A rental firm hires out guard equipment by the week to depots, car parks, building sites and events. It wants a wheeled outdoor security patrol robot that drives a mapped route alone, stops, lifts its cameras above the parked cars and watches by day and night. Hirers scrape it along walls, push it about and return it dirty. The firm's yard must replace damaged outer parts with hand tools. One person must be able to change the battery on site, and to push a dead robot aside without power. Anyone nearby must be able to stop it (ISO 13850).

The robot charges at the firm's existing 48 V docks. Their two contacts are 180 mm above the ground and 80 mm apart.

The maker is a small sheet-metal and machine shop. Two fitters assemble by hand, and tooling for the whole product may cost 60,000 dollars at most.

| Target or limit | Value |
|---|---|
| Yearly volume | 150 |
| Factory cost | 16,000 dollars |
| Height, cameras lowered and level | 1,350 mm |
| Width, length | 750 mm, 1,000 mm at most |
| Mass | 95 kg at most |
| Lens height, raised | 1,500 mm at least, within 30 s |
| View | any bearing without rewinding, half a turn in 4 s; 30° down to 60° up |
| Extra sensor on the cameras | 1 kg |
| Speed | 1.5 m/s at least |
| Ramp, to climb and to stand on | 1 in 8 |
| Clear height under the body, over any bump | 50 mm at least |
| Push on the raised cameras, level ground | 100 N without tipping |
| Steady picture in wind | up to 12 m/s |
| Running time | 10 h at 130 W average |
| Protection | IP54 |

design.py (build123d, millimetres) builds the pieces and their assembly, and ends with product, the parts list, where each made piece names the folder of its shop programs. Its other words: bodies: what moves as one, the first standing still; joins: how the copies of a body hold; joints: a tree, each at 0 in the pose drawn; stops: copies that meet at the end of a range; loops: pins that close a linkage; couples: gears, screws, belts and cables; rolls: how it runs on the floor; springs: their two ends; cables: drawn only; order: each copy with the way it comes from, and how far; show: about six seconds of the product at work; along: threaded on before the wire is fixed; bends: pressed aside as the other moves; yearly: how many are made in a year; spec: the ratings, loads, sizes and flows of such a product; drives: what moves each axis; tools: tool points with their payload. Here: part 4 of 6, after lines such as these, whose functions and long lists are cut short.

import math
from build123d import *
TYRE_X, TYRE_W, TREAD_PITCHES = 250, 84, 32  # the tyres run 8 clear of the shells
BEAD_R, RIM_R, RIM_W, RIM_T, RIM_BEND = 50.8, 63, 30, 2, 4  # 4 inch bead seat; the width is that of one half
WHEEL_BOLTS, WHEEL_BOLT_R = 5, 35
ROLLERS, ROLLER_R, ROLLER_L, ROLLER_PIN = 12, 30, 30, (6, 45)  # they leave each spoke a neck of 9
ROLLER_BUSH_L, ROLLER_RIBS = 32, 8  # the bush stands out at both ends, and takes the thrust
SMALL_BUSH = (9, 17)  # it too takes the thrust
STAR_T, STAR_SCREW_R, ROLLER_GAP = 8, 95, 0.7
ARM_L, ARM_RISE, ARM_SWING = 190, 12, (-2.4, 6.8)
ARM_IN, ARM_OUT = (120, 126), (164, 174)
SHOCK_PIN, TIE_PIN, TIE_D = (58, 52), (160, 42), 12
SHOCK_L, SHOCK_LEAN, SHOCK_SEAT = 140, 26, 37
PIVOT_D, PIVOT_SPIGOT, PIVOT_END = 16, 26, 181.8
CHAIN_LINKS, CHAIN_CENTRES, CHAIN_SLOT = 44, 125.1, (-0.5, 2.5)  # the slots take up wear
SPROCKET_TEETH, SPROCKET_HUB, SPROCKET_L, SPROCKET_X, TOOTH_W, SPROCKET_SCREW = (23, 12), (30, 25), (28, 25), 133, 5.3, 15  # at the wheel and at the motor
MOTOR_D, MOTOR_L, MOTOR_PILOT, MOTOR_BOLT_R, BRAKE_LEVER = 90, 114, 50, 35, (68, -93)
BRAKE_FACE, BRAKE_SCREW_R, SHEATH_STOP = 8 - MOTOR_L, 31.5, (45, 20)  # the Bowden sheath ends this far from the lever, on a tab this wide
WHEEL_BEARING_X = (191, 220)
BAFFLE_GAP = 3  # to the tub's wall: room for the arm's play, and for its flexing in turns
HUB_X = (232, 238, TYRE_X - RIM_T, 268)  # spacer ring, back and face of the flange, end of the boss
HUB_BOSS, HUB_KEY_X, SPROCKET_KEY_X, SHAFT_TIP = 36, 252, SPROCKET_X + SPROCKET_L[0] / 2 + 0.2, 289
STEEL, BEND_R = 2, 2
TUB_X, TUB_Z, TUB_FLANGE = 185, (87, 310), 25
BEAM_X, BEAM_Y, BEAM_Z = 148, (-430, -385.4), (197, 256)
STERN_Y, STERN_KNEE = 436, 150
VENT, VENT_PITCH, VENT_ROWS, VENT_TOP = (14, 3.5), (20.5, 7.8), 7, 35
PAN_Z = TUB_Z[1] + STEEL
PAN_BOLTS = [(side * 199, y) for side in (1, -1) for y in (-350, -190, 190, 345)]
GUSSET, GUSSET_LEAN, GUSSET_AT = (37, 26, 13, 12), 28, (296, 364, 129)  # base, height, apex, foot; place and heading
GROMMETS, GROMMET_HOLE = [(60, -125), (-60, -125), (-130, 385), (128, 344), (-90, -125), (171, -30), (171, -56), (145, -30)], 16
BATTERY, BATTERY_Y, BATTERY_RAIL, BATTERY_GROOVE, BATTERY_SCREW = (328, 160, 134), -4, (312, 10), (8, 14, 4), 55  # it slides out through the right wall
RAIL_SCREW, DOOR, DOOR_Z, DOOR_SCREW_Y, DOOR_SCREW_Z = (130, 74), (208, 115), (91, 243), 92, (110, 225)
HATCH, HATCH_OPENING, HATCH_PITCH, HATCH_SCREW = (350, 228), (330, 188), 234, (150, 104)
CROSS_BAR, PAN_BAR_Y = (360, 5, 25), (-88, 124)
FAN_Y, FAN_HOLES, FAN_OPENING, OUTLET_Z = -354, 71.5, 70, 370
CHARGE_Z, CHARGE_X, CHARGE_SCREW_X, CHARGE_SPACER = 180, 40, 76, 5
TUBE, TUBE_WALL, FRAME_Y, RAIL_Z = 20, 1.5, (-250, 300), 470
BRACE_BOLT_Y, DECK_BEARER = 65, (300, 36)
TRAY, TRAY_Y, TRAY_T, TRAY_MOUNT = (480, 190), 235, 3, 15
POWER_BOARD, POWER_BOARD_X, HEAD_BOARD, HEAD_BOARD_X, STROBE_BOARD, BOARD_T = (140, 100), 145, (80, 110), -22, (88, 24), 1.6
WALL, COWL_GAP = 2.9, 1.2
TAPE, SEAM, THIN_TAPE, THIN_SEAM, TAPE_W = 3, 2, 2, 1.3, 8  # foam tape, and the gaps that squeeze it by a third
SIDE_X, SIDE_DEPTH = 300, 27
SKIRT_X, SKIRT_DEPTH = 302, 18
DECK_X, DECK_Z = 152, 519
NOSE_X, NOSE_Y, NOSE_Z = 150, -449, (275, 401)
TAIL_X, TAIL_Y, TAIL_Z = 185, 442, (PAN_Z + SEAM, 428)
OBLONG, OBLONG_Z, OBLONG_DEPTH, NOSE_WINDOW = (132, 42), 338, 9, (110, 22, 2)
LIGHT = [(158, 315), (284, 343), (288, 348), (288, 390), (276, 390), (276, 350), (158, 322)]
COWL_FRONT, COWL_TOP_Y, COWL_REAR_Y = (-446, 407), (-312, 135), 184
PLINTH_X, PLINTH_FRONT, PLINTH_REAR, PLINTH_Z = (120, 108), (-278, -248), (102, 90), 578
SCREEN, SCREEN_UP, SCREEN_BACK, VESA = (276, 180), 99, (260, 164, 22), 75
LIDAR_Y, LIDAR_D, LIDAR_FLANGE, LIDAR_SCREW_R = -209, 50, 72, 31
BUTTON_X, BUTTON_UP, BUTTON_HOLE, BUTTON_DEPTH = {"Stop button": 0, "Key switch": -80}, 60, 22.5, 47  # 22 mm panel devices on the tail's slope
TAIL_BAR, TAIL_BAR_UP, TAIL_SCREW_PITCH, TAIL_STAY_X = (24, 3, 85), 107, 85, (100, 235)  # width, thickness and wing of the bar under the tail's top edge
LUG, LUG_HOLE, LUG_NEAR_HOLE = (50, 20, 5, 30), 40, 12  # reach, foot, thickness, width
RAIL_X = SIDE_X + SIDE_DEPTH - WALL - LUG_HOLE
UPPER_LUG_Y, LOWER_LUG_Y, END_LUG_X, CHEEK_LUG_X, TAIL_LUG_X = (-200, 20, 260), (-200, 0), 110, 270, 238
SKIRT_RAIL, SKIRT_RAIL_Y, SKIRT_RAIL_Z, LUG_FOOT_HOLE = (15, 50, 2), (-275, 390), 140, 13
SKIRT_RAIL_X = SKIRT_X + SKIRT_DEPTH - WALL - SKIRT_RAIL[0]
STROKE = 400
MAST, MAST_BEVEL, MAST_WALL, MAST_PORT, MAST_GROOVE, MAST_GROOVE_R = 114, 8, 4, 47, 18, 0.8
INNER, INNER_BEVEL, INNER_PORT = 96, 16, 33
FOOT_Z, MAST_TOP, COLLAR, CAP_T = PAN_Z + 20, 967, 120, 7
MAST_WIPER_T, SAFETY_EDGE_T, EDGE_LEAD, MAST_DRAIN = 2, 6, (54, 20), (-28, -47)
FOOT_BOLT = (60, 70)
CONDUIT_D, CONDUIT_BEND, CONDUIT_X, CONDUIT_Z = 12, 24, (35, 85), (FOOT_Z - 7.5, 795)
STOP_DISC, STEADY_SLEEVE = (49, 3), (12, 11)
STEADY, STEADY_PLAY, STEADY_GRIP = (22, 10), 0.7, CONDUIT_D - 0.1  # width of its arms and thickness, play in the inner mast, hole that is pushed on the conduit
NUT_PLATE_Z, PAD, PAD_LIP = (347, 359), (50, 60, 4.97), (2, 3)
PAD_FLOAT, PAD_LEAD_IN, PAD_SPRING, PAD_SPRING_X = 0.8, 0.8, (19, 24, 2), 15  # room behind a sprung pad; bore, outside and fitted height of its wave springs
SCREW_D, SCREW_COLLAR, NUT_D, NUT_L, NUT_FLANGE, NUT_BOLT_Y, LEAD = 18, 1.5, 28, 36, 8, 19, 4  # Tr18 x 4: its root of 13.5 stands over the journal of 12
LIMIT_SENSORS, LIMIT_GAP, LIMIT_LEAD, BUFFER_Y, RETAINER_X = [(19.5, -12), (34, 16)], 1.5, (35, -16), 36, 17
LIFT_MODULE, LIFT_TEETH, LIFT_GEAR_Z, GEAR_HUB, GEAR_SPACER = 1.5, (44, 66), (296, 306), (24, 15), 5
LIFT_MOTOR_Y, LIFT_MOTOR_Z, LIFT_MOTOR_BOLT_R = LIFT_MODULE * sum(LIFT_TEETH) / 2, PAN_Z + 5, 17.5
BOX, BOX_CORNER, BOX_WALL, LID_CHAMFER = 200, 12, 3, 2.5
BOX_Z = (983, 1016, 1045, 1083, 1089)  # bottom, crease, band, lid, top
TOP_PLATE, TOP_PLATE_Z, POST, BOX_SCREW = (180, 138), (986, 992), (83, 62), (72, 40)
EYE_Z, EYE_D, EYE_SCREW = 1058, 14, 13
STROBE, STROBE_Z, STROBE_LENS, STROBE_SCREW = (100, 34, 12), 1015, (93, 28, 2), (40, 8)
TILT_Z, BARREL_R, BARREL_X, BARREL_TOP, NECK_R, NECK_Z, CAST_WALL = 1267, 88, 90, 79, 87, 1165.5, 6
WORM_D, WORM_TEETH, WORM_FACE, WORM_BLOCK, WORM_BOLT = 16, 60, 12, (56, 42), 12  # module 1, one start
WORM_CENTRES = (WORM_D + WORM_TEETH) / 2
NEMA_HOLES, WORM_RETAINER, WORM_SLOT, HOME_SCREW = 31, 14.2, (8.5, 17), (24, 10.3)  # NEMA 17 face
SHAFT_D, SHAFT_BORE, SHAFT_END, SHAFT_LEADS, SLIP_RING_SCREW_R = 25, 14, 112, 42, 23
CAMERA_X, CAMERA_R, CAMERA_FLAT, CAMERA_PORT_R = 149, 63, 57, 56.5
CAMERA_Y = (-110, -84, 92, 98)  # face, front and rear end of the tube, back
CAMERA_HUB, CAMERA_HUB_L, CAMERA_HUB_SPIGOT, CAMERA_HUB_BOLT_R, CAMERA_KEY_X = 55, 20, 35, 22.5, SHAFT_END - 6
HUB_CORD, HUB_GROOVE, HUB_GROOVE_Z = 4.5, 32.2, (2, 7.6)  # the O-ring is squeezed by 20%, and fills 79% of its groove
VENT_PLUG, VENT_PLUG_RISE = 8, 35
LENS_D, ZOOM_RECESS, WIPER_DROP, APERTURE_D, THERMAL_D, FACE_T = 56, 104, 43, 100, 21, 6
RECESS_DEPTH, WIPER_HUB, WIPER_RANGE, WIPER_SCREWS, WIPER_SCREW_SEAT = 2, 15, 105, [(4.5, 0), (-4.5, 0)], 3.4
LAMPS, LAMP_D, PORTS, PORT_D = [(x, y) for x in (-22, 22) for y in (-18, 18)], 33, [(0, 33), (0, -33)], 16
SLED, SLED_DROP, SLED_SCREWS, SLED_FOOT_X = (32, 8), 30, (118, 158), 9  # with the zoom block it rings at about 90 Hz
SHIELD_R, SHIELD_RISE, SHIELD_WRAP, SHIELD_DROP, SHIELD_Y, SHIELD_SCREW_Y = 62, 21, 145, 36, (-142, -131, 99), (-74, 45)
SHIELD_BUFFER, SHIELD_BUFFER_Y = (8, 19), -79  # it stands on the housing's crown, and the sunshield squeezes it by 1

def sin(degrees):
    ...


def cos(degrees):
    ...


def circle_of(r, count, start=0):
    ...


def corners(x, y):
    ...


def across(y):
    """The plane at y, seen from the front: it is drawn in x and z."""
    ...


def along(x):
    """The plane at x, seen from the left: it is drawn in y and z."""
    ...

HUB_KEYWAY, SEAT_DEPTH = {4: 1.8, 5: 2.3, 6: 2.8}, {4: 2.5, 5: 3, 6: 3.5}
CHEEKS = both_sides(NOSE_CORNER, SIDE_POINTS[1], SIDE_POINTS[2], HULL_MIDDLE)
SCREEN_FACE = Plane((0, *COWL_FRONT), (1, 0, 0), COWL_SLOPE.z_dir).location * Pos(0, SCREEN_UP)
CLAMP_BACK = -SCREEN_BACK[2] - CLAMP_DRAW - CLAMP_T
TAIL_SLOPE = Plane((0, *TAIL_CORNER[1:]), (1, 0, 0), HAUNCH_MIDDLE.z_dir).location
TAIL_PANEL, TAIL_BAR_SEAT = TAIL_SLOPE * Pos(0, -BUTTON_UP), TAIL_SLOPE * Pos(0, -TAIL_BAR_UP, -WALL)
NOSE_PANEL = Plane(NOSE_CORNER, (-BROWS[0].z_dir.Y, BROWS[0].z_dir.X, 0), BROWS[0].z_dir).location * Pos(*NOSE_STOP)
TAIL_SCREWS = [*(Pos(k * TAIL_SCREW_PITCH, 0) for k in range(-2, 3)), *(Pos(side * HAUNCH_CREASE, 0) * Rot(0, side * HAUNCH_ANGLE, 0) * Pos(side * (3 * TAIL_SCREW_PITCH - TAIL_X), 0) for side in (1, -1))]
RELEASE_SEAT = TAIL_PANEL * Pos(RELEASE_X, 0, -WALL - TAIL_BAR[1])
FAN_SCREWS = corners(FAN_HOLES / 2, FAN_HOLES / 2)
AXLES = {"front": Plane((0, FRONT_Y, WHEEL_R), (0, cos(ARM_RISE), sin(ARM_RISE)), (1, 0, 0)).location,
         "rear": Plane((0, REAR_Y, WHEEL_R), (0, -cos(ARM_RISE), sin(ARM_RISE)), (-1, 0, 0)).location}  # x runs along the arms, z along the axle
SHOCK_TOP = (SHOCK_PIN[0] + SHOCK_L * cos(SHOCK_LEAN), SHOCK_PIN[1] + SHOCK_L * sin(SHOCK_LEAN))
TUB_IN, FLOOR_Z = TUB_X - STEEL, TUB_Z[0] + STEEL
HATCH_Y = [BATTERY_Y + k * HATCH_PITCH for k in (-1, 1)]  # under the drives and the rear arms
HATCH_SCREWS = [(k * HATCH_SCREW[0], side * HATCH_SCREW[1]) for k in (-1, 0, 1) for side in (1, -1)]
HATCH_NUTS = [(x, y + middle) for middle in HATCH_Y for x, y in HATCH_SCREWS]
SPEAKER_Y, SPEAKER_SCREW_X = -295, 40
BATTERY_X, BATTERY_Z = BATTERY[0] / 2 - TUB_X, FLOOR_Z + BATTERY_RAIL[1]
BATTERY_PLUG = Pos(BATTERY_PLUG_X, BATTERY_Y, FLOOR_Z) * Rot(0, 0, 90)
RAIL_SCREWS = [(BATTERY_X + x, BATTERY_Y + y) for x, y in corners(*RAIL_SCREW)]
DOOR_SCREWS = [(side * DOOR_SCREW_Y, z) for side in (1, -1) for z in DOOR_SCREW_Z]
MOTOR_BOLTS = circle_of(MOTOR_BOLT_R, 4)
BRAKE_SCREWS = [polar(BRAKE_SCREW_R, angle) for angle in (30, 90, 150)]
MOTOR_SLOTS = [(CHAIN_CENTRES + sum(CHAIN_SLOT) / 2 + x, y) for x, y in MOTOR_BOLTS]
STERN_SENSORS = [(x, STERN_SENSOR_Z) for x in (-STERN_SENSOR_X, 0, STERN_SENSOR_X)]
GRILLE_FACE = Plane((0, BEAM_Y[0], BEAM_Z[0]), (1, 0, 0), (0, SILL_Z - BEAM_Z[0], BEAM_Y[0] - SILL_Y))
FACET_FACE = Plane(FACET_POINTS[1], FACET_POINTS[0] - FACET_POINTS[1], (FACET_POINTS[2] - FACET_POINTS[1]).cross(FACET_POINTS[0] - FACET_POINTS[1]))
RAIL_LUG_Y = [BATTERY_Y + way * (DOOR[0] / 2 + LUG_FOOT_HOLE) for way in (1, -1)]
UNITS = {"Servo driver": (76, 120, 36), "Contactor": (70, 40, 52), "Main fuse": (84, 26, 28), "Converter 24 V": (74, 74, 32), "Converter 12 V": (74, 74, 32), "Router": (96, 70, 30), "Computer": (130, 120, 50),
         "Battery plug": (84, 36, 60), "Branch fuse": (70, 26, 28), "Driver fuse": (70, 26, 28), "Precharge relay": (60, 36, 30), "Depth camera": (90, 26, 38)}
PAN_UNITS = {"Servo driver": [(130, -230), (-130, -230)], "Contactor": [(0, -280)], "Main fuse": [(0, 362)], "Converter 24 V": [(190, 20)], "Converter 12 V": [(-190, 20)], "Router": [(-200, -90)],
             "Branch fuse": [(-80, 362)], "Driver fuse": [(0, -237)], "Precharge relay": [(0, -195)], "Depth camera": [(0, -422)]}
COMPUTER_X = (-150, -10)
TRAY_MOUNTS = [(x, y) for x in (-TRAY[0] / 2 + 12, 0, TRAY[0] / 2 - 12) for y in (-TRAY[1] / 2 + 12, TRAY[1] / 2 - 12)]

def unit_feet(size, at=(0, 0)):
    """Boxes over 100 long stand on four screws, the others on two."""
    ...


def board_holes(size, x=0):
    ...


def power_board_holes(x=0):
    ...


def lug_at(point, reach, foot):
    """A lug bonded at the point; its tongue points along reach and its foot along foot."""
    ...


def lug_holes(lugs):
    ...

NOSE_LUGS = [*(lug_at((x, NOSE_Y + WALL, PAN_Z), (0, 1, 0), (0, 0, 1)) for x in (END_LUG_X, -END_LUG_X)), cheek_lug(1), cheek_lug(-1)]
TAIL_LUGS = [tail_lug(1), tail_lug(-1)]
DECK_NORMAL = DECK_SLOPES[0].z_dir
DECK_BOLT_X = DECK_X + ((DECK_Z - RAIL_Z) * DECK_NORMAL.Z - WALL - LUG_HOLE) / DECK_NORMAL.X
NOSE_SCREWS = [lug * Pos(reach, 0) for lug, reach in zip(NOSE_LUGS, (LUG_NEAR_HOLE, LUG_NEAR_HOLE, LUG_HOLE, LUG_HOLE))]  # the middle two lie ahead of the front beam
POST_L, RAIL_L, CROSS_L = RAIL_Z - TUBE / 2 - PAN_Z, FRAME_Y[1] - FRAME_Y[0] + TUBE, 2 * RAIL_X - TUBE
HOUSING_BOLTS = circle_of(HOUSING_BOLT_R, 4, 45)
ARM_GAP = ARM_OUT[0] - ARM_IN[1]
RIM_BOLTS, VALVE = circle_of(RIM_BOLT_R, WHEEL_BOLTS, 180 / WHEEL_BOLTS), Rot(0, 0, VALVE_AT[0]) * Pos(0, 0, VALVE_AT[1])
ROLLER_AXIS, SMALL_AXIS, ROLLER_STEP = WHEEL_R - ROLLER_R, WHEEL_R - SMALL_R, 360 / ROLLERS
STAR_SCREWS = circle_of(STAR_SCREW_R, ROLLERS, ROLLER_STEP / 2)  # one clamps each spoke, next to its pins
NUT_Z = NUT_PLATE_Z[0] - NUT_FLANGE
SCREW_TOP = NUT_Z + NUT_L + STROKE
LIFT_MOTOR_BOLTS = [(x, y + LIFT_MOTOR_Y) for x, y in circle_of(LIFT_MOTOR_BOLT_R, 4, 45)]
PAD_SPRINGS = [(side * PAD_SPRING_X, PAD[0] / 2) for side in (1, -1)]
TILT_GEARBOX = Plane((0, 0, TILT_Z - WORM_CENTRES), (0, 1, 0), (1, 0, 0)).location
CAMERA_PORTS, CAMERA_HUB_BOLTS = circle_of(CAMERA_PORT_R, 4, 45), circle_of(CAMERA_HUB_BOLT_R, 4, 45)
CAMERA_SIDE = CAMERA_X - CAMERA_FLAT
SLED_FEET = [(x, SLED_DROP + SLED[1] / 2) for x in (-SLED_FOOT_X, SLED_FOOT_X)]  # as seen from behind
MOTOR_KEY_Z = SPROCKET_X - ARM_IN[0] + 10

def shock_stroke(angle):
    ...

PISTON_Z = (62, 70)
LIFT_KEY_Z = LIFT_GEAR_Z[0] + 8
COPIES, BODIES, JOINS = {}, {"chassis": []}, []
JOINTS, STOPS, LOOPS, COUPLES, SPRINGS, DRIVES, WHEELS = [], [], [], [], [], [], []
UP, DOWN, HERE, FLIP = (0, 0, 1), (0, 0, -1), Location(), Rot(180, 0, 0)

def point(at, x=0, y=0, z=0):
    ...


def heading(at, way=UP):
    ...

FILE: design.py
class Bench:
    """The steps of one group. Ways are given in the coordinates of what is put."""

    def __init__(self, name, body="chassis"):
        self.name, self.body, self.steps = name, body, []

    def together(self, parts, way=UP, travel=30, **how):
        """Several (name, place, body) in one step."""
        copies = []
        for name, at, body in parts:
            COPIES.setdefault(name, []).append(at)
            copies.append(f"{name}-{len(COPIES[name])}")
            BODIES.setdefault(body or self.body, []).append(copies[-1])
        self.steps.append({"put": copies, **(how or ({"from": heading(parts[0][1], way), "travel": travel} if self.steps else {}))})
        return copies

    def put(self, name, at=HERE, way=UP, travel=30, body=None, **joins):
        copy = self.together([(name, at, body)], way, travel)[0]
        JOINS.extend([copy, other, kind] for kind, others in joins.items() for other in ([others] if isinstance(others, str) else others))
        return copy

    def several(self, name, face, points, travel=30, body=None, **joins):
        copies = self.together([(name, face * Pos(*p), body) for p in points], UP, travel)
        JOINS.extend([copy, other, kind] for kind, other in joins.items() for copy in copies)
        return copies

    def screws(self, name, face, points=((0, 0),), body=None):
        return self.several(name, face, points, float(name.split("x")[-1]) + 2, body)

    def bearing(self, number, at, inner, outer, way=UP, travel=30):
        """Both rings; inner and outer are their bodies."""
        return self.together([(f"Bearing {number} inner ring", at, inner), (f"Bearing {number} outer ring", at, outer)], way, travel)

    def key(self, size, length, shaft, d, z, body=None, way=UP, travel=8):
        return self.put(f"Key {size}x{length}", shaft * Plane((d / 2 - SEAT_DEPTH[size], 0, z), (0, 0, 1), (1, 0, 0)).location, way, travel, body)

    def add(self, group, way, travel):
        self.steps += [{"group": group.name, "steps": group.steps}, {"put": ["@" + group.name], **({"from": list(way), "travel": travel} if self.steps else {})}]


def hinge(name, on, at, way=UP, **more):
    JOINTS.append({"name": name, "type": "hinge", "on": on, "moves": name, "at": point(at), "axis": heading(at, way), **more})


def pressed(*pairs):
    JOINS.extend([a, b, "press"] for a, b in pairs)


def locked_screw(bench, at, body, length=16):
    """In the end of a shaft that turns both ways."""
    bench.put("Wedge lock washer", at, travel=10, body=body)
    bench.screws(f"Button screw M6x{length}", at * Pos(0, 0, 1.8), body=body)


def corner_name(end, side):
    return f"{end} {'left' if (side > 0) == (end == 'front') else 'right'}"


def outward(end, side):
    """The frame of one wheel: z points outward along its axle."""
    return AXLES[end] if side > 0 else AXLES[end] * FLIP


def sheath_stop(bench, motor, side):
    """The adjuster is set to leave the lever 1 of slack, so that the brake closes fully."""
    name, tab = "Left" if side > 0 else "Right", motor * side_wall(side, SHEATH_STOP[0] + STEEL, *BRAKE_LEVER)
    bench.put(f"{name} sheath stop", motor, DOWN, 10)
    bench.screws("Button screw M4x8", motor * Pos(0, 0, BRAKE_FACE - STEEL) * FLIP, [(side * x, -y) for x, y in BRAKE_SCREWS[:2]])
    group = Bench(f"{name} adjuster with its nut", bench.body)
    group.put("Cable adjuster", tab)
    group.put("Thin nut M6", tab, DOWN, 22)
    bench.add(group, heading(tab), 22)
    bench.put("Thin nut M6", tab * Pos(0, 0, -STEEL) * FLIP, travel=17)


def swing_arm(end, side):
    """Fork arm with its shock absorber and, in front, its motor."""
    name, axle, out = corner_name(end, side), AXLES[end], outward(end, side)
    bench = Bench(f"{name} arm", f"{name} arm")
    plate = lambda span: axle * Pos(0, 0, span[0] if side > 0 else -span[1])
    spot = lambda p, x: out * Pos(p[0], side * p[1], x)
    hinge(bench.body, "chassis", axle * Pos(ARM_L, 0, side * ARM_OUT[0]), DOWN, range=list(ARM_SWING))
    bench.put("Motor plate", plate(ARM_IN))
    if end == "front":
        motor, rotor = spot((CHAIN_CENTRES, 0), ARM_IN[0]), f"{name} motor"
        unit = bench.together([("Drive motor", motor * Rot(0, 0, 90 - 90 * side), None), ("Drive motor shaft", motor, rotor)], DOWN, 45)
        bench.screws("Button screw M5x12", motor * Pos(0, 0, ARM_IN[1] - ARM_IN[0]), MOTOR_BOLTS)
        sheath_stop(bench, motor * Rot(0, 0, 90 - 90 * side), side)
        bench.key(5, 20, motor, 14, MOTOR_KEY_Z, rotor)
        bench.put("Motor sprocket", spot((CHAIN_CENTRES, 0), SPROCKET_X), body=rotor)
        bench.screws("Set screw M4x6", spot((CHAIN_CENTRES, 0), SPROCKET_X + SPROCKET_SCREW) * side_wall(1, 15, 0, 0), body=rotor)
        hinge(rotor, bench.body, motor, (0, 0, side))
        DRIVES.append({"joint": f"{name} wheel", "by": unit, "rated": 22, "peak": 45, "speed": 900, "brake": True})  # 1.27 N m x 10 x 23 / 12, less losses
    tube = bench.put("Pivot tube", spot((ARM_L, 0), 0), travel=20)
    bench.put("Pivot bush", spot((ARM_L, 0), ARM_IN[0]) * FLIP, press=tube)
    ties = [(x, side * y) for x, y in (SHOCK_PIN, TIE_PIN)]
    bench.several("Arm tie", out * Pos(0, 0, ARM_IN[1]), ties)
    bench.screws("Cap screw M6x16", out * Pos(0, 0, ARM_IN[0]) * FLIP, [(x, -y) for x, y in ties])
    shock = axle * Plane((*SHOCK_TOP, side * (ARM_IN[1] + ARM_GAP / 2)), (0, 0, side), (-cos(SHOCK_LEAN), -sin(SHOCK_LEAN), 0)).location
    body, piston = f"{name} shock", f"{name} piston"
    unit = bench.together([("Shock body", shock, body), ("Shock piston", shock, piston), ("Shock spring", shock * Pos(0, 0, SHOCK_SEAT), body)], (1, 0, 0), 60)
    hinge(body, "chassis", shock, (1, 0, 0), range=[-8, 8])
    JOINTS.append({"name": piston, "type": "slide", "on": body, "moves": piston, "at": point(shock, z=PISTON_Z[0]), "axis": heading(shock), "range": [shock_stroke(a) for a in ARM_SWING[::-1]]})
    LOOPS.append({"between": [piston, bench.body], "at": point(shock, z=SHOCK_L), "axis": heading(shock, (1, 0, 0))})
    SPRINGS.append({"copy": unit[2], "from": [body, point(shock, z=SHOCK_SEAT)], "to": [piston, point(shock, z=SHOCK_L - SHOCK_SEAT)]})
    STOPS.extend({"joint": bench.body, "at": angle, "between": unit[:2]} for angle in ARM_SWING)
    bench.put("Arm plate", plate(ARM_OUT), (0, 0, side))
    bench.screws("Cap screw M6x20", out * Pos(0, 0, ARM_OUT[1]), ties)
    bench.put("Pivot bush", spot((ARM_L, 0), PIVOT_END), press=tube)
    return bench


def axle_module(robot, end):
    axle, bench = AXLES[end], Bench(f"{end} axle")
    bench.add(swing_arm(end, 1), UP, 0)
    bench.put("Pivot shaft", axle * Pos(ARM_L, 0), DOWN, 200)
    bench.put("Shock rod", axle * Pos(*SHOCK_TOP), DOWN, 200)
    bench.add(swing_arm(end, -1), heading(axle, DOWN), 200)
    for side in (1, -1):
        bench.put("Shock spacer", outward(end, side) * Pos(SHOCK_TOP[0], side * SHOCK_TOP[1], ARM_OUT[0]))
    robot.add(bench, UP, 230)
    for side in (1, -1):
        wall = outward(end, side) * Pos(0, 0, TUB_X)
        robot.several("Shoulder screw M8", wall, [(ARM_L, 0)])
        robot.several("Shoulder screw M6", wall, [(SHOCK_TOP[0], side * SHOCK_TOP[1])])


def wheel_bearing(robot, end, side):
    name, out = corner_name(end, side), outward(end, side)
    arm, wheel = f"{name} arm", f"{name} wheel"
    bench = Bench(f"{name} wheel bearing", wheel)
    shaft = bench.put("Drive shaft" if end == "front" else "Rear shaft", out)
    rings = [bench.bearing("6004", out * Pos(0, 0, x), wheel, arm, way, 80) for x, way in zip(WHEEL_BEARING_X, (DOWN, UP))]
    housing = bench.put("Bearing housing", out, DOWN, 120, arm)
    pressed(*((ring[0], shaft) for ring in rings), *((ring[1], housing) for ring in rings))
    bench.together([("Circlip 42", out * Pos(0, 0, HUB_X[0]), arm)], in_place="opened")
    robot.add(bench, heading(out), 80)
    robot.several("Button screw M6x20", out * Pos(0, 0, ARM_OUT[0]) * FLIP, HOUSING_BOLTS, 75, arm)
    robot.put("Side baffle", Pos(*point(out, z=TUB_X + BAFFLE_GAP)) * Plane((0, 0, 0), (0, heading(out)[0], 0), heading(out)).location, travel=110, body=arm, glue=housing)
    hinge(wheel, arm, out * Pos(0, 0, WHEEL_BEARING_X[1]), (0, 0, heading(out)[0]))
    if end == "front":
        robot.key(5, 25, out, 16, SPROCKET_KEY_X, wheel)
        sprocket = robot.put("Wheel sprocket", out * Pos(0, 0, SPROCKET_X), DOWN, 55, wheel)
        robot.put("Sprocket washer", out * Pos(0, 0, SPROCKET_X) * FLIP, travel=10, body=wheel)
        locked_screw(robot, out * Pos(0, 0, SPROCKET_X - 2) * FLIP, wheel)
        chain = robot.together([("Drive chain", out * Pos(0, 0, SPROCKET_X + TOOTH_W / 2), arm)], in_place="wound")[0]  # laid on open, and closed by its connecting link; it needs no pretension
        COUPLES.append({"follows": f"{name} motor", "drive": wheel, "between": [f"Motor sprocket-{1 + (side < 0)}", sprocket], "belt": chain})
        robot.several("Blanking plug", out * Pos(0, 0, TUB_X), [(x, side * y) for x, y in MOTOR_SLOTS], 10, "chassis", press="Tub-1")


def omni_wheel(name, centre):
    bench, rollers = Bench(f"{name} omni wheel", f"{name} wheel"), []
    bench.put("Inner star", centre)
    for k in range(2 * ROLLERS):
        size, radius, bush, length = ("Small", SMALL_AXIS, "Small roller bush", SMALL_BUSH[1]) if k % 2 else ("Large", ROLLER_AXIS, "Roller bush", ROLLER_BUSH_L)
        at, body = centre * Rot(0, 0, k * ROLLER_STEP / 2) * Pos(radius, 0) * Rot(90, 0, 0), f"{name} roller {k + 1}"
        group = Bench(body + " on its pin", body)
        rollers.append(group.put(f"{size} roller", at))
        group.put(bush, at * Pos(0, 0, -length / 2), travel=35, press=rollers[-1])
        group.put(f"{size} roller pin", at, travel=45, body=bench.body)
        bench.add(group, heading(centre), 45)
        hinge(body, bench.body, at)
    bench.put("Outer star", centre * FLIP, DOWN, 45)
    bench.screws("Button screw M5x16", centre * Pos(0, 0, STAR_T), STAR_SCREWS)
    return bench, rollers


def wheel(robot, end, side):
    name, out = corner_name(end, side), outward(end, side)
    body = f"{name} wheel"
    robot.put("Hub spacer", out * Pos(0, 0, HUB_X[0]), travel=60, body=body)
    robot.key(6, 20, out, 20, HUB_KEY_X, body)
    robot.put("Wheel hub", out, travel=60, body=body)
    robot.put("Hub washer", out * Pos(0, 0, HUB_X[3]), body=body)
    robot.put("Hub nut", out * Pos(0, 0, HUB_X[3] + 3), body=body)
    bolts = circle_of(WHEEL_BOLT_R, WHEEL_BOLTS)
    if end == "front":
        bench, centre = Bench(f"{name} tyre and rim", body), out * Pos(0, 0, TYRE_X)
        treads = [bench.put("Tyre", centre)]
        bench.put("Rim half", centre, travel=50, press=treads)  # the air's pressure seats the beads
        bench.together([("Inner tube", centre, None)], in_place="threaded")  # folded in flat, valve first
        bench.put("Rim half", centre * FLIP, travel=50, press=treads)
        bench.screws("Button screw M5x12", centre * Pos(0, 0, -RIM_T) * FLIP, RIM_BOLTS)
        bench.several("Lock nut M5", centre * Pos(0, 0, RIM_T), RIM_BOLTS, 12)
        robot.add(bench, heading(out), 90)
        robot.screws("Wheel bolt M6x12", centre * Pos(0, 0, RIM_T), bolts, body)
    else:
        centre = out * Pos(0, 0, HUB_X[2] + STAR_T)
        bench, treads = omni_wheel(name, centre)
        robot.add(bench, heading(out), 70)
        robot.screws("Wheel bolt M6x25", centre * Pos(0, 0, STAR_T), bolts, body)
    WHEELS.append([body, *treads])


def chassis(robot):
    tub = robot.put("Tub")
    sill = robot.put("Sill", way=(0, -1, 0), travel=40, weld=tub)
    facet_middle, from_ahead = FACET_FACE.location * Pos(0, 0, -STEEL / 2), lambda at: heading(at.inverse(), (0, -1, 0))
    facets = [robot.put("Corner facet", at, from_ahead(at), 80, weld=[tub, sill]) for at in (facet_middle, mirrored_frame(facet_middle))]
    grille = robot.put("Grille", GRILLE_FACE.location, from_ahead(GRILLE_FACE.location), 80, weld=[sill, *facets])
    top = robot.put("Beam top", Pos(0, 0, BEAM_Z[1] - STEEL), weld=tub)
    robot.put("Front beam", Pos(0, 0, BEAM_Z[0]), (0, -1, 0), 50, weld=[tub, top, grille])
    robot.put("Front neck", Pos(0, 0, BEAM_Z[1]), (0, -1, 0), 70, weld=[tub, top])
    robot.put("Stern panel", way=(0, 1, 0), travel=40, weld=tub)
    robot.several("Cross bar", Pos(0, BATTERY_Y, FLOOR_Z), [(0, HATCH_PITCH / 2), (0, -HATCH_PITCH / 2)], 230, weld=tub)
    robot.several("Clinch nut M6", Pos(0, 0, FLOOR_Z), HATCH_NUTS, 10, press=tub)
    for side in (1, -1):
        pressed(*((nut, tub) for nut in robot.together([("Clinch nut M6", side_wall(side, TUB_IN, BATTERY_Y + y, z) * FLIP, None) for y, z in DOOR_SCREWS], travel=10)))
    stern = Plane((0, STERN_Y, 0), (-1, 0, 0), (0, 1, 0)).location
    robot.several("Ultrasonic sensor", stern, STERN_SENSORS[::2])
    robot.several("Dock sensor", stern, STERN_SENSORS[1:2])
    robot.several("Panel nut", stern * Pos(0, 0, -STEEL) * FLIP, [(x, -z) for x, z in STERN_SENSORS])
    robot.put("Grille mat", GRILLE_FACE.location * Pos(0, -VENT_TOP - (VENT_ROWS - 1) * VENT_PITCH[1] / 2, -STEEL) * FLIP, travel=10, glue=grille)
    floor = Pos(0, 0, TUB_Z[0]) * FLIP
    for turn in (0, 180):
        robot.put("Battery rail", Pos(BATTERY_X, BATTERY_Y, FLOOR_Z) * Rot(0, 0, turn))
    robot.screws("Button screw M5x10", floor, [(x, -y) for x, y in RAIL_SCREWS])
    robot.put("Battery plug", BATTERY_PLUG)
    robot.screws("Button screw M4x8", BATTERY_PLUG * Pos(0, 0, -STEEL) * FLIP, [(x, -y) for x, y in unit_feet(UNITS["Battery plug"])])
    dock, face, poles = Bench("charging contacts"), stern * Pos(0, CHARGE_Z), [(CHARGE_X, 0), (-CHARGE_X, 0)]
    dock.put("Charge block", face)
    dock.several("Charge strip", face * Pos(0, 0, 10), poles)
    dock.screws("Countersunk screw M5x35", face * Pos(0, 0, 15), poles)
    dock.several("Contact spacer", face * FLIP, poles)
    stud = face * FLIP * Pos(0, 0, CHARGE_SPACER)  # the nuts stand clear of the panel, for a spanner
    dock.several("Nut M5", stud, poles)
    robot.add(dock, (0, 1, 0), 20)
    robot.screws("Button screw M5x12", face * Pos(0, 0, -STEEL) * FLIP, [(CHARGE_SCREW_X, 0), (-CHARGE_SCREW_X, 0)])
    for pole, turn in zip(poles, (-45, -135)):
        robot.put("Ring terminal", stud * Pos(*pole, 4.7) * Rot(0, 0, turn), travel=90)
    robot.several("Lock nut M5", stud * Pos(0, 0, 5.7), poles, 90)
    for end in AXLES:
        axle_module(robot, end)
        for side in (1, -1):
            wheel_bearing(robot, end, side)


def hatches(robot):
    """Chains, motors and the fan's filter are reached from below."""
    front, rear = (Pos(0, y, TUB_Z[0]) for y in HATCH_Y)
    below, bench = Pos(0, 0, -STEEL) * FLIP, Bench("speaker on its hatch")
    bench.put("Floor hatch", front)
    bench.put("Speaker", Pos(0, SPEAKER_Y, TUB_Z[0]))
    bench.screws("Button screw M4x8", front * below, [(side * SPEAKER_SCREW_X, HATCH_Y[0] - SPEAKER_Y) for side in (1, -1)])
    robot.add(bench, DOWN, 200)
    robot.put("Floor hatch", rear, DOWN)
    for hatch in (front, rear):
        robot.screws("Button screw M6x10", hatch * below, HATCH_SCREWS)


def battery_and_skirts(robot):
    """With the right skirt and its bracket off, the battery slides out of the standing robot."""
    robot.put("Battery", Pos(BATTERY_X, BATTERY_Y, BATTERY_Z), (-1, 0, 0), 480)
    for side, name in ((1, "Left"), (-1, "Right")):
        face = side_wall(side, TUB_X + TRAY_T, BATTERY_Y, 0)
        robot.put("Skirt bracket", Pos(side * TUB_X, BATTERY_Y) * Rot(0, 0, 90 - 90 * side), (1, 0, 0), 160)
        robot.screws("Button screw M6x10", face, [(y, side * z) for y, z in DOOR_SCREWS])
        if side < 0:
            robot.screws("Button screw M6x12", face, [(way * BATTERY_SCREW, -BATTERY_Z - BATTERY[2] / 2) for way in (1, -1)])
        bench = Bench(f"{name} skirt with its rail")
        rail = bench.put("Skirt rail", Plane((side * (SKIRT_RAIL_X + SKIRT_RAIL[0] / 2), sum(SKIRT_RAIL_Y) / 2, SKIRT_RAIL_Z), (side, 0, 0), (0, 1, 0)).location)
        lugs = [lug_at((side * SKIRT_RAIL_X, BATTERY_Y + way * DOOR[0] / 2, SKIRT_RAIL_Z), (-side, 0, 0), (0, way, 0)) for way in (1, -1)]
        for at in lugs:
            bench.put("Rail lug", at, (1, 0, 0))
        bench.several("Button screw M5x8", side_wall(side, SKIRT_RAIL_X + SKIRT_RAIL[2], 0, SKIRT_RAIL_Z), [(y, 0) for y in RAIL_LUG_Y], 25)
        bench.put(f"{name} skirt", shell_frame(side, SKIRT_X), glue=rail)
        robot.add(bench, (side, 0, 0), 60)
        lug_screws(robot, [lug * Pos(hole, 0) for lug in lugs for hole in (LUG_NEAR_HOLE, LUG_HOLE)], TRAY_T)


def side_wall(side, x, y, z):
    return Plane((side * x, y, z), (0, 1, 0), (side, 0, 0)).location


def mirrored_frame(at):
    """The place, on the robot's right, of a flat piece that is turned over."""
    flip = lambda v: (-v[0], v[1], v[2])
    return Plane(flip(point(at)), flip(heading(at, (1, 0, 0))), flip(heading(at, DOWN))).location


def guide_pads(bench, row, seat, way, travel):
    """Solid pads at the left and the rear, sprung ones opposite; grease keeps the springs in their pockets on the way in."""
    for k in range(4):
        at = Rot(0, 0, 90 * k) * seat.location
        if k < 2:
            bench.put("Guide pad", at, way, travel)
        else:
            group = Bench(f"{row} sprung pad {k - 1}", bench.body)
            group.put("Sprung pad", at)
            group.several("Pad spring", at * Pos(0, 0, PAD[2] - PAD_SPRING[2]), PAD_SPRINGS, 10)
            bench.add(group, heading(at, way), travel)

def column():
    bench, slide, spindle = Bench("lifting column"), Bench("inner mast with its screw", "lift"), "lift screw"
    foot = bench.put("Mast foot", Pos(0, 0, PAN_Z))
    rings = [bench.bearing("6001", Pos(0, 0, FOOT_Z - 8 * k), spindle, "chassis") for k in (2, 1)]
    bench.screws("Button screw M4x8", Pos(0, 0, FOOT_Z), [(RETAINER_X, 0), (-RETAINER_X, 0)])
    bench.put("Thrust collar", Pos(0, 0, FOOT_Z), body=spindle)
    buffers = bench.several("Lift buffer", Pos(0, 0, FOOT_Z), [(0, BUFFER_Y), (0, -BUFFER_Y)])
    conduit = bench.put("Cable conduit", glue=foot)
    bench.put("Conduit bush", side_wall(1, CONDUIT_X[1], 0, CONDUIT_Z[0]), travel=10, press=conduit)
    screw, nut = slide.together([("Lead screw", HERE, spindle), ("Lead nut", Pos(0, 0, NUT_Z), None)])
    plate = slide.put("Nut plate", Pos(0, 0, NUT_PLATE_Z[0]), travel=440)
    slide.screws("Button screw M5x20", Pos(0, 0, NUT_Z) * FLIP, [(0, NUT_BOLT_Y), (0, -NUT_BOLT_Y)])
    for spot, tip, seat, turn in zip(LIMIT_SENSORS, (NUT_Z + NUT_L, FOOT_Z), NUT_PLATE_Z[::-1], (HERE, FLIP)):  # one looks up at the stop disc, one down at the foot
        slide.put("Limit sensor", Pos(*spot, tip) * turn * Pos(0, 0, -LIMIT_GAP - 15))
        slide.put("Sensor nut", Pos(*spot, seat) * turn, travel=20)
    guide_pads(slide, "lower", Plane((INNER / 2 + PAD[2], 0, NUT_PLATE_Z[1]), (0, -1, 0), (-1, 0, 0)), DOWN, 15)
    slide.put("Inner mast", Pos(0, 0, NUT_PLATE_Z[1]), travel=430)
    slide.screws("Cap screw M5x25", Pos(0, 0, NUT_PLATE_Z[0]) * FLIP, corners(INNER_PORT, INNER_PORT))
    bench.add(slide, UP, 500)
    disc, journal = bench.put("Stop disc", Pos(0, 0, SCREW_TOP), travel=230, body=spindle), Pos(0, 0, SCREW_TOP + STOP_DISC[1])
    bench.put("Screw steady", journal * Pos(0, 0, (STEADY_SLEEVE[1] - STEADY[1]) / 2), travel=230, press=conduit)
    bench.put("Steady sleeve", journal, body=spindle)
    bench.put("Steady washer", journal * Pos(0, 0, STEADY_SLEEVE[1]), body=spindle)
    locked_screw(bench, journal * Pos(0, 0, STEADY_SLEEVE[1] + 2), spindle, 30)
    bench.put("Conduit bush", Pos(CONDUIT_X[0], 0, CONDUIT_Z[1]), travel=10, press=conduit)
    pressed(*((ring[0], screw) for ring in rings), *((ring[1], foot) for ring in rings))
    bench.put("Gear spacer", Pos(0, 0, LIFT_GEAR_Z[0] + GEAR_HUB[1]), DOWN, body=spindle)
    bench.key(4, 12, HERE, 12, LIFT_KEY_Z, spindle)
    gear = bench.put("Lift gear", Pos(0, 0, LIFT_GEAR_Z[0]), DOWN, body=spindle)
    bench.put("Lock nut KM1", Pos(0, 0, LIFT_GEAR_Z[0]) * FLIP, body=spindle)
    bench.put("Outer mast", Pos(0, 0, FOOT_Z), travel=660)
    bench.screws("Countersunk screw M5x35", Pos(0, 0, PAN_Z) * FLIP, corners(MAST_PORT, MAST_PORT))
    motor = Pos(0, LIFT_MOTOR_Y, LIFT_MOTOR_Z) * FLIP
    unit = bench.together([("Lift motor", motor, None), ("Lift motor shaft", motor, "lift motor")], DOWN, 40)
    bench.screws("Button screw M4x10", Pos(0, 0, PAN_Z) * FLIP, [(x, -y) for x, y in LIFT_MOTOR_BOLTS])
    pinion = bench.put("Lift pinion", Pos(0, LIFT_MOTOR_Y, LIFT_GEAR_Z[0]), DOWN, body="lift motor")
    bench.screws("Set screw M4x6", side_wall(1, 9, LIFT_MOTOR_Y, LIFT_GEAR_Z[1] + 3.5), body="lift motor")
    JOINTS.append({"name": "lift", "type": "slide", "on": "chassis", "moves": "lift", "at": [0, 0, MAST_TOP - 25], "axis": list(UP), "range": [0, STROKE]})
    hinge(spindle, "chassis", Pos(0, 0, FOOT_Z - 8))
    hinge("lift motor", "chassis", motor, DOWN)
    STOPS.extend([{"joint": "lift", "at": 0, "between": [plate, buffers[0]]}, {"joint": "lift", "at": STROKE, "between": [nut, disc]}])
    COUPLES.extend([{"follows": spindle, "drive": "lift", "ratio": -360 / LEAD, "between": [screw, nut], "unit": True},
                    {"follows": "lift motor", "drive": spindle, "ratio": -LIFT_TEETH[1] / LIFT_TEETH[0], "between": [pinion, gear]}])
    DRIVES.append({"joint": "lift", "by": unit, "rated": 600, "peak": 1000, "speed": 18})  # 0.8 N m x 1.5 on a 4 mm lead at 32%
    return bench


def bond_lugs(bench, shell, places):
    for at in places:
        bench.put("Shell lug", at, (1, 0, 0), glue=shell)


def lug_screws(bench, places, grip):
    for at in places:
        bench.put("Button screw M5x8", at * Pos(0, 0, -grip) * FLIP, travel=32)


def shell_frame(side, x):
    """Side shells and skirts are drawn in y and z, and stand out along their own z."""
    return Plane((side * x, 0, 0), (0, side, 0), (side, 0, 0)).location


def lid():
    """With nose, tail and four screws off, it slides up the mast and bares all the electronics."""
    bench, roof = Bench("deck and cowl"), Pos(0, LIDAR_Y, PLINTH_Z)
    cowl = bench.put("Cowl")
    deck = bench.put("Deck", travel=80, glue=cowl)
    bench.put("Screen", SCREEN_FACE)
    bench.put("Screen clamp", SCREEN_FACE, DOWN)
    bench.screws("Button screw M4x10", SCREEN_FACE * Pos(0, 0, CLAMP_BACK) * FLIP, corners(VESA / 2, VESA / 2))
    bench.put("Lidar", roof, travel=45)
    bench.screws("Button screw M3x6", roof * Pos(0, 0, -WALL) * FLIP, circle_of(LIDAR_SCREW_R, 3, -90))
    bench.put("Mast gasket", Pos(0, 0, PLINTH_Z - WALL) * FLIP, glue=cowl)
    for x in (-60, 60):
        bench.put("Antenna", Pos(x, 260, DECK_Z - WALL) * FLIP, glue=deck)
    normals = [Vector(side * DECK_NORMAL.X, 0, DECK_NORMAL.Z) for side in (1, -1)]
    lugs = [lug_at(Vector(math.copysign(DECK_BOLT_X, n.X), y + way * TUBE / 2, RAIL_Z) + n * LUG_HOLE, -n, (0, way, 0)) for y, way in zip(FRAME_Y, (1, -1)) for n in normals]
    bond_lugs(bench, deck, lugs)
    bench.put("Deck bearer", Plane((0, FRAME_Y[1], RAIL_Z + (TUBE + DECK_BEARER[1]) / 2), UP, (1, 0, 0)).location, (-1, 0, 0), glue=deck)
    return bench, lugs


def panel_device(bench, name, at):
    """It sits in a shell's 22.5 hole; its nut and contacts go on from inside."""
    bench.put(name, at, travel=50)
    bench.put("Panel nut", at * Pos(0, 0, -WALL) * FLIP, travel=50)
    bench.put(f"{name} contacts", at, DOWN, 12)


def nose():
    bench = Bench("nose with its lights")
    shell = bench.put("Nose")
    insert = bench.put("Nose insert", across(NOSE_Y).location * Pos(0, OBLONG_Z), DOWN, glue=shell)
    bench.put("Nose window", across(NOSE_Y + OBLONG_DEPTH + NOSE_WINDOW[2]).location * Pos(0, OBLONG_Z), glue=insert)
    for hand, name in ((1, "Left"), (-1, "Right")):
        guide = bench.put(f"{name} light guide", way=(0, 1, 0), glue=shell)
        back = CHEEKS[hand < 0].offset(-WALL - 2.5)
        ends = [back.intersect(Axis((hand * x, 0, z + 3.5), (0, 1, 0))) for x, z in LIGHT[:2]]
        ends = [Vector(end) for end in ends]
        bench.put("Light strip", Plane((ends[0] + ends[1]) / 2, ends[1] - ends[0], -back.z_dir).location, travel=10, glue=guide)
        bench.put(f"{name} brow tape", way=(0, 1, -1), travel=10, glue=shell)
    bench.put("Cowl lip tape", Pos(0, NOSE_Y + WALL + 3, COWL_FRONT[1] - 12.5), (0, 1, 0), 10, glue=shell)
    panel_device(bench, "Stop button", NOSE_PANEL)
    bond_lugs(bench, shell, NOSE_LUGS)
    return bench


def tail():
    """With its screws out, it lifts off over the brake release, and bares fuses, computers and power board."""
    bench, outlet = Bench("tail with its switches"), Plane((0, TAIL_Y, OUTLET_Z), (-1, 0, 0), (0, 1, 0)).location
    shell = bench.put("Tail")
    for name, x in BUTTON_X.items():
        panel_device(bench, name, TAIL_PANEL * Pos(x, 0))
    bench.put("Fan filter", outlet)
    bench.screws("Button screw M5x16", outlet * Pos(0, 0, 4), FAN_SCREWS)
    bench.several("Lock nut M5", outlet * Pos(0, 0, -WALL) * FLIP, FAN_SCREWS, 12)
    bench.put("Haunch tape", way=(0, -1, -1), travel=10, glue=shell)
    bench.put("Tail tape", way=DOWN, travel=10, glue=shell)
    bond_lugs(bench, shell, TAIL_LUGS)
    return bench


def tail_bar(stays):
    bench = Bench("tail bar with its nuts")
    bar = bench.put("Tail bar", TAIL_BAR_SEAT, weld=stays)
    for at in TAIL_SCREWS:
        bench.put("Clinch nut M5", TAIL_BAR_SEAT * at * Pos(0, 0, -TAIL_BAR[1]) * FLIP, travel=10, press=bar)
    bench.put("Release bracket", RELEASE_SEAT, DOWN, 10, weld=bar)
    return bench


def electronics_tray():
    bench, low = Bench("electronics tray"), Pos(0, TRAY_Y, PAN_Z + TRAY_MOUNT)
    tray, posts = bench.put("Electronics tray", low), power_board_holes(POWER_BOARD_X)
    bench.several("Clinch standoff", low, posts, press=tray)
    bench.put("Power board", low * Pos(POWER_BOARD_X, 0, 10))
    bench.screws("Button screw M3x6", low * Pos(0, 0, 10 + BOARD_T), posts)
    for x in COMPUTER_X:
        bench.put("Computer", low * Pos(x, 0, TRAY_T))
        bench.screws("Button screw M4x8", low * FLIP, unit_feet(UNITS["Computer"], (x, 0)))
    return bench


def upper_body():
    bench, below = Bench("upper body"), Pos(0, 0, TUB_Z[1]) * FLIP
    pan = bench.put("Floor pan", Pos(0, 0, TUB_Z[1]))
    bench.several("Weld nut M8", below, corners(*FOOT_BOLT), weld=pan)
    bench.several("Cross bar", below, [(0, -y) for y in PAN_BAR_Y], weld=pan)
    for side, name in ((1, "Left"), (-1, "Right")):
        bench.put(f"{name} splash gusset", Pos(side * GUSSET_AT[0], GUSSET_AT[1], PAN_Z) * Rot(0, 0, side * GUSSET_AT[2]), weld=pan)
    posts = {(side, y): bench.put("Frame post", Pos(side * RAIL_X, y, PAN_Z + POST_L / 2), weld=pan) for side in (1, -1) for y in FRAME_Y}
    rails = [bench.put("Frame rail", Plane((side * RAIL_X, sum(FRAME_Y) / 2, RAIL_Z), UP, (0, 1, 0)).location, (1, 0, 0), weld=[posts[side, y] for y in FRAME_Y]) for side in (1, -1)]
    tubes = [bench.put("Frame cross tube", side_wall(way, 0, y, RAIL_Z) * Rot(0, 0, 90 - 90 * way), (0, 1, 0), weld=rails) for y, way in zip(FRAME_Y, (-1, 1))]
    stays = [bench.put(name, along(side * x - TAIL_BAR[1] / 2).location, (1, 0, 0), weld=tubes[1]) for name, x in zip(("Inner tail stay", "Outer tail stay"), TAIL_STAY_X) for side in (1, -1)]
    bench.add(tail_bar(stays), heading(TAIL_SLOPE), 30)
    bench.several("Clinch nut M6", Pos(0, 0, PAN_Z), PAN_BOLTS, 10, press=pan)
    bench.several("Grommet", Pos(0, 0, TUB_Z[1]), GROMMETS, 10)
    bench.put("Floor tape", way=DOWN, travel=10, glue=pan)
    bench.put("Fan", Pos(0, FAN_Y, PAN_Z))
    bench.put("Fan filter", below * Pos(0, -FAN_Y))
    bench.screws("Button screw M5x16", below * Pos(0, -FAN_Y, 4), FAN_SCREWS)
    for name, places in PAN_UNITS.items():
        bench.several(name, Pos(0, 0, PAN_Z), places, 55)
        bench.screws("Button screw M4x8", below, [(x, -y) for at in places for x, y in unit_feet(UNITS[name], at)])
    bench.several("Tray mount", Pos(0, TRAY_Y, PAN_Z), TRAY_MOUNTS)
    bench.screws("Button screw M4x6", below * Pos(0, -TRAY_Y), TRAY_MOUNTS)
    bench.add(electronics_tray(), UP, 60)
    bench.screws("Button screw M4x8", Pos(0, TRAY_Y, PAN_Z + TRAY_MOUNT + TRAY_T), TRAY_MOUNTS)
    bench.put("Brake release", RELEASE_SEAT, travel=50)
    bench.put("Panel nut", RELEASE_SEAT * Pos(0, 0, -TAIL_BAR[1]) * FLIP, travel=50)
    bench.put("Brake release contacts", RELEASE_SEAT, DOWN, 35)
    bench.put("Release seal", RELEASE_SEAT, travel=40, glue="Release bracket-1")
    bench.add(column(), UP, 200)
    bench.screws("Cap screw M8x30", Pos(0, 0, FOOT_Z), corners(*FOOT_BOLT))
    for turn in (0, 180):
        bench.put("Mast brace", Pos(0, 0, RAIL_Z + TUBE / 2) * Rot(0, 0, turn), (1, 0, 0))
    bench.several("Button screw M5x12", Pos(0, 0, RAIL_Z + TUBE / 2 - TUBE_WALL) * FLIP, corners(RAIL_X, BRACE_BOLT_Y), 40)
    bench.several("Lock nut M5", Pos(0, 0, RAIL_Z + TUBE / 2 + TRAY_T), corners(RAIL_X, BRACE_BOLT_Y), 10)
    for side, name in ((1, "Left"), (-1, "Right")):
        group, x = Bench(f"{name} side"), side * (RAIL_X + LUG_HOLE)
        upper = [lug_at((x, y, RAIL_Z - TUBE / 2), (-side, 0, 0), DOWN) for y in UPPER_LUG_Y]
        lower = [lug_at((x, y, PAN_Z), (-side, 0, 0), UP) for y in LOWER_LUG_Y]
        shell = group.put(f"{name} side shell", shell_frame(side, SIDE_X))
        bond_lugs(group, shell, upper + lower)
        group.put("Side tape", along(side * (SIDE_X - TAPE / 2) - TAPE / 2).location, (0, 0, -side), 60, glue=shell)
        bench.add(group, (side, 0, 0), 40)
        lug_screws(bench, lug_holes(upper), TUBE_WALL)
        lug_screws(bench, lug_holes(lower), STEEL)
    group, lugs = lid()
    bench.add(group, UP, 600)
    lug_screws(bench, lug_holes(lugs), TUBE_WALL)
    guide_pads(bench, "upper", Plane((MAST / 2 - MAST_WALL - PAD[2], 0, MAST_TOP), (0, -1, 0), (1, 0, 0)), (0, -1, 0), 65)
    cap = bench.put("Mast cap", Pos(0, 0, MAST_TOP))
    bench.screws("Countersunk screw M5x20", Pos(0, 0, MAST_TOP + CAP_T), corners(MAST_PORT, MAST_PORT))
    bench.put("Mast wiper", Pos(0, 0, MAST_TOP + CAP_T), glue=cap)
    for group, way, screws in ((nose(), (0, -1, 0), NOSE_SCREWS), (tail(), heading(TAIL_SLOPE), lug_holes(TAIL_LUGS))):
        bench.add(group, way, 180)
        lug_screws(bench, screws, STEEL)
    for at in TAIL_SCREWS:
        bench.put("Sealing washer", TAIL_BAR_SEAT * at * Pos(0, 0, WALL), travel=10)
        bench.screws("Button screw M5x12", TAIL_BAR_SEAT * at * Pos(0, 0, WALL + 2))
    return bench


def strobe(side):
    bench, at = Bench(f"strobe {side}", "lift"), shell_frame(side, BOX / 2 + 1) * Pos(0, STROBE_Z)
    housing = bench.put("Strobe housing", at)
    bench.put("Strobe board", at * Pos(0, 0, -7) * Rot(0, 0, 90 - 90 * side))
    bench.screws("Tapping screw 2.2x6.5", at * Pos(0, 0, BOARD_T - 7), corners(*STROBE_SCREW))
    for name, turn in (("Blue strobe lens", 90 - 90 * side), ("Red strobe lens", 90 + 90 * side)):
        bench.put(name, at * Pos(0, 0, -STROBE_LENS[2]) * Rot(0, 0, turn), glue=housing)
    return bench, housing


def camera_box(robot):
    bench, floor = Bench("camera box", "lift"), Pos(0, 0, BOX_Z[0])
    tub = bench.put("Box tub", floor)
    bench.put("Safety edge", floor, DOWN, 10, glue=tub)
    for turn in (0, 180):
        bench.put("Box trim", floor * Rot(0, 0, turn), (0, -1, -0.4), glue=tub)
    plate = bench.put("Mast top plate", Pos(0, 0, TOP_PLATE_Z[0]), travel=70)
    bench.put("Cable bush", Pos(*EDGE_LEAD, TOP_PLATE_Z[1]), travel=10, press=plate)
    bench.screws("Button screw M4x8", floor * FLIP, corners(*BOX_SCREW))
    for side in (1, -1):
        group, housing = strobe(side)
        bench.add(group, (-side, 0, 0), 20)
        JOINS.append([housing, tub, "glue"])
    robot.add(bench, UP, 20)
    top, posts = Pos(0, 0, TOP_PLATE_Z[1]), board_holes(HEAD_BOARD, HEAD_BOARD_X)
    robot.screws("Button screw M5x20", top, corners(INNER_PORT, INNER_PORT), "lift")
    robot.several("Board standoff", top, posts, body="lift")
    robot.put("Head board", top * Pos(HEAD_BOARD_X, 0, 8), travel=90, body="lift")
    robot.screws("Button screw M3x6", top * Pos(0, 0, 8 + BOARD_T), posts, "lift")
    bench = Bench("band with cameras", "lift")
    ring = bench.put("Box band", floor, glue=tub)
    bench.put("Lid tape", Pos(0, 0, BOX_Z[3] - SEAM), travel=10, glue=ring)
    for k in range(4):
        at = Rot(0, 0, 90 * k) * across(BOX_WALL + 7 - BOX / 2).location * Pos(0, EYE_Z)
        bench.put("Surround camera", at, DOWN, 15)
        bench.screws("Tapping screw 2.9x9.5", at * Pos(0, 0, -2) * FLIP, [(EYE_SCREW, 0), (-EYE_SCREW, 0)])
    robot.add(bench, UP, 50)


def worm_drive(joint, on, at, wheel, ratio):
    """Stepper motor, worm and housing; the same unit drives pan and tilt. The mesh is set to 0.04 of backlash, and run in with grease."""
    bench, rotor, end = Bench(f"{joint} worm drive", on), f"{joint} worm", WORM_BLOCK[0] / 2
    axis = at * Plane((0, 0, 0), (0, 1, 0), (1, 0, 0)).location
    housing = bench.put("Worm housing", at)
    rings = bench.bearing("608", axis * Pos(0, 0, -end), rotor, on, DOWN, 12)
    bench.put("Bearing plate", axis * Pos(0, 0, -end) * FLIP, travel=10)
    bench.screws("Button screw M4x8", axis * Pos(0, 0, -end - STEEL) * FLIP, [(0, WORM_RETAINER), (0, -WORM_RETAINER)])
    worm = bench.put("Worm", axis, travel=62, body=rotor)
    pressed((rings[0], worm), (rings[1], housing))
    bench.put("Worm washer", axis * Pos(0, 0, -end) * FLIP, travel=10, body=rotor)
    bench.screws("Button screw M4x8", axis * Pos(0, 0, -end - 1) * FLIP, body=rotor)
    motor = axis * Pos(0, 0, end) * FLIP
    unit = bench.together([("Stepper motor", motor, None), ("Stepper shaft", motor, rotor)], DOWN)
    bench.screws("Cap screw M3x35", axis * Pos(0, 0, end - 31) * FLIP, corners(NEMA_HOLES / 2, NEMA_HOLES / 2))
    bench.screws("Set screw M3x4", axis * side_wall(1, 6, 0, 17), body=rotor)
    sensor = at * Plane((HOME_SCREW[0], WORM_BLOCK[1] / 2, HOME_SCREW[1]), (1, 0, 0), (0, 1, 0)).location
    bench.put("Home sensor", sensor)
    bench.screws("Button screw M3x12", sensor * Pos(0, 0, 8))
    hinge(rotor, on, axis)
    COUPLES.append({"follows": rotor, "drive": joint, "ratio": ratio, "between": [worm, wheel]})
    DRIVES.append({"joint": joint, "by": unit, "rated": 3.5, "peak": 7, "speed": 70})  # 0.42 N m x 60 at 30%, and half of that running
    return bench


def camera(head, side):
    """The left housing holds the thermal core and its lamps, the right one the zoom block and its wiper."""
    at, name = across(0).location * Pos(side * CAMERA_X, TILT_Z), "left" if side > 0 else "right"
    shell, hub = at * Rot(0, 0, 90 - 90 * side), side_wall(side, CAMERA_SIDE, 0, TILT_Z)
    bench = Bench(f"{name} camera tube", "tilt")
    tube = bench.put("Camera tube", shell)
    bench.put("Camera hub", hub, travel=20)
    bench.screws("Countersunk screw M4x12", hub * FLIP, CAMERA_HUB_BOLTS)
    bench.together([("Hub seal", hub * Pos(0, 0, sum(HUB_GROOVE_Z) / 2), None)], in_place="opened")  # folded, it springs open in its groove
    head.add(bench, (side, 0, 0), 25)
    head.key(6, 10, TILT_AXIS, SHAFT_D, side * CAMERA_KEY_X, "tilt", (side, 0, 0), 14)
    head.screws("Set screw M5x10", hub * side_wall(1, SHAFT_D / 2 - SEAT_DEPTH[6] + 16, 0, CAMERA_KEY_X - CAMERA_SIDE), body="tilt")
    bench, face = Bench(f"{name} camera front", "tilt"), at * Pos(0, 0, -CAMERA_Y[0])
    if side > 0:
        cap, seat = bench.put("Thermal front", face), face * Pos(0, 0, -1)
        plate = bench.put("Aperture plate", seat, glue=cap)
        bench.several("Infrared lamp", seat * Pos(0, 0, -6), LAMPS, glue=plate)
        bench.several("Light sensor", seat * Pos(0, 0, -6), PORTS, glue=plate)
        bench.put("Germanium window", seat * Pos(0, 0, -5), glue=plate)
    else:
        cap, pivot = bench.put("Zoom front", face), face * Pos(0, -WIPER_DROP)
        bench.put("Zoom window", face * Pos(0, 0, -3), glue=cap)
        unit = bench.together([("Wiper motor", pivot * Pos(0, 0, -FACE_T), None), ("Wiper motor shaft", pivot * Pos(0, 0, -FACE_T), "wiper")], DOWN)
        bench.screws("Cap screw M1.6x4", pivot * Pos(0, 0, -WIPER_SCREW_SEAT), WIPER_SCREWS)
        bench.put("Wiper felt", pivot * Pos(0, 0, -RECESS_DEPTH), travel=10, glue=cap)
        arm = Bench("wiper arm with blade", "wiper")
        arm.put("Wiper blade", pivot, DOWN, glue=arm.put("Wiper arm", pivot, glue=unit[1]))
        bench.add(arm, (0, -1, 0), 10)
        hinge("wiper", "tilt", pivot, DOWN, range=[0, WIPER_RANGE])  # it homes with a lug against the rim of the recess
        DRIVES.append({"joint": "wiper", "by": unit, "rated": 0.03, "peak": 0.12, "speed": 400})
    head.add(bench, (0, -1, 0), 60)
    head.screws("Cap screw M3x30", face * Pos(0, 0, -4), CAMERA_PORTS, "tilt")
    bench, back, sled = Bench(f"{name} camera sled", "tilt"), at * Pos(0, 0, -CAMERA_Y[3]), at * Pos(0, 0, -CAMERA_Y[2])
    bench.put("Camera back", back)
    bench.put("Vent plug", back * Pos(0, VENT_PLUG_RISE) * FLIP, travel=10)
    bench.put("Camera sled", sled)
    bench.screws("Countersunk screw M4x16", back * FLIP, SLED_FEET)
    bench.put("Thermal core" if side > 0 else "Zoom block", sled, (0, 1, 0))
    bench.screws("Button screw M3x12", sled * across(-SLED_DROP - SLED[1]).location, [(0, z) for z in SLED_SCREWS])
    head.add(bench, (0, 1, 0), 200)
    head.screws("Countersunk screw M3x16", back * FLIP, CAMERA_PORTS, "tilt")
    flank, spots = side_wall(side, CAMERA_X + CAMERA_FLAT, 0, TILT_Z), [(y, 0) for y in SHIELD_SCREW_Y]
    head.several("Shield spacer", flank, spots, body="tilt")
    head.put("Shield buffer", Pos(side * CAMERA_X, SHIELD_BUFFER_Y, TILT_Z + (CAMERA_R + SHIELD_RISE + SHIELD_R - STEEL - SHIELD_BUFFER[1]) / 2), travel=10, body="tilt", glue=tube)
    head.put(f"{name.title()} sunshield", at, (side, 1, 0), 60, "tilt")
    head.screws("Button screw M3x10", flank * Pos(0, 0, SHIELD_R - CAMERA_FLAT), spots, "tilt")


TILT_AXIS = TILT_GEARBOX * Pos(0, WORM_CENTRES)
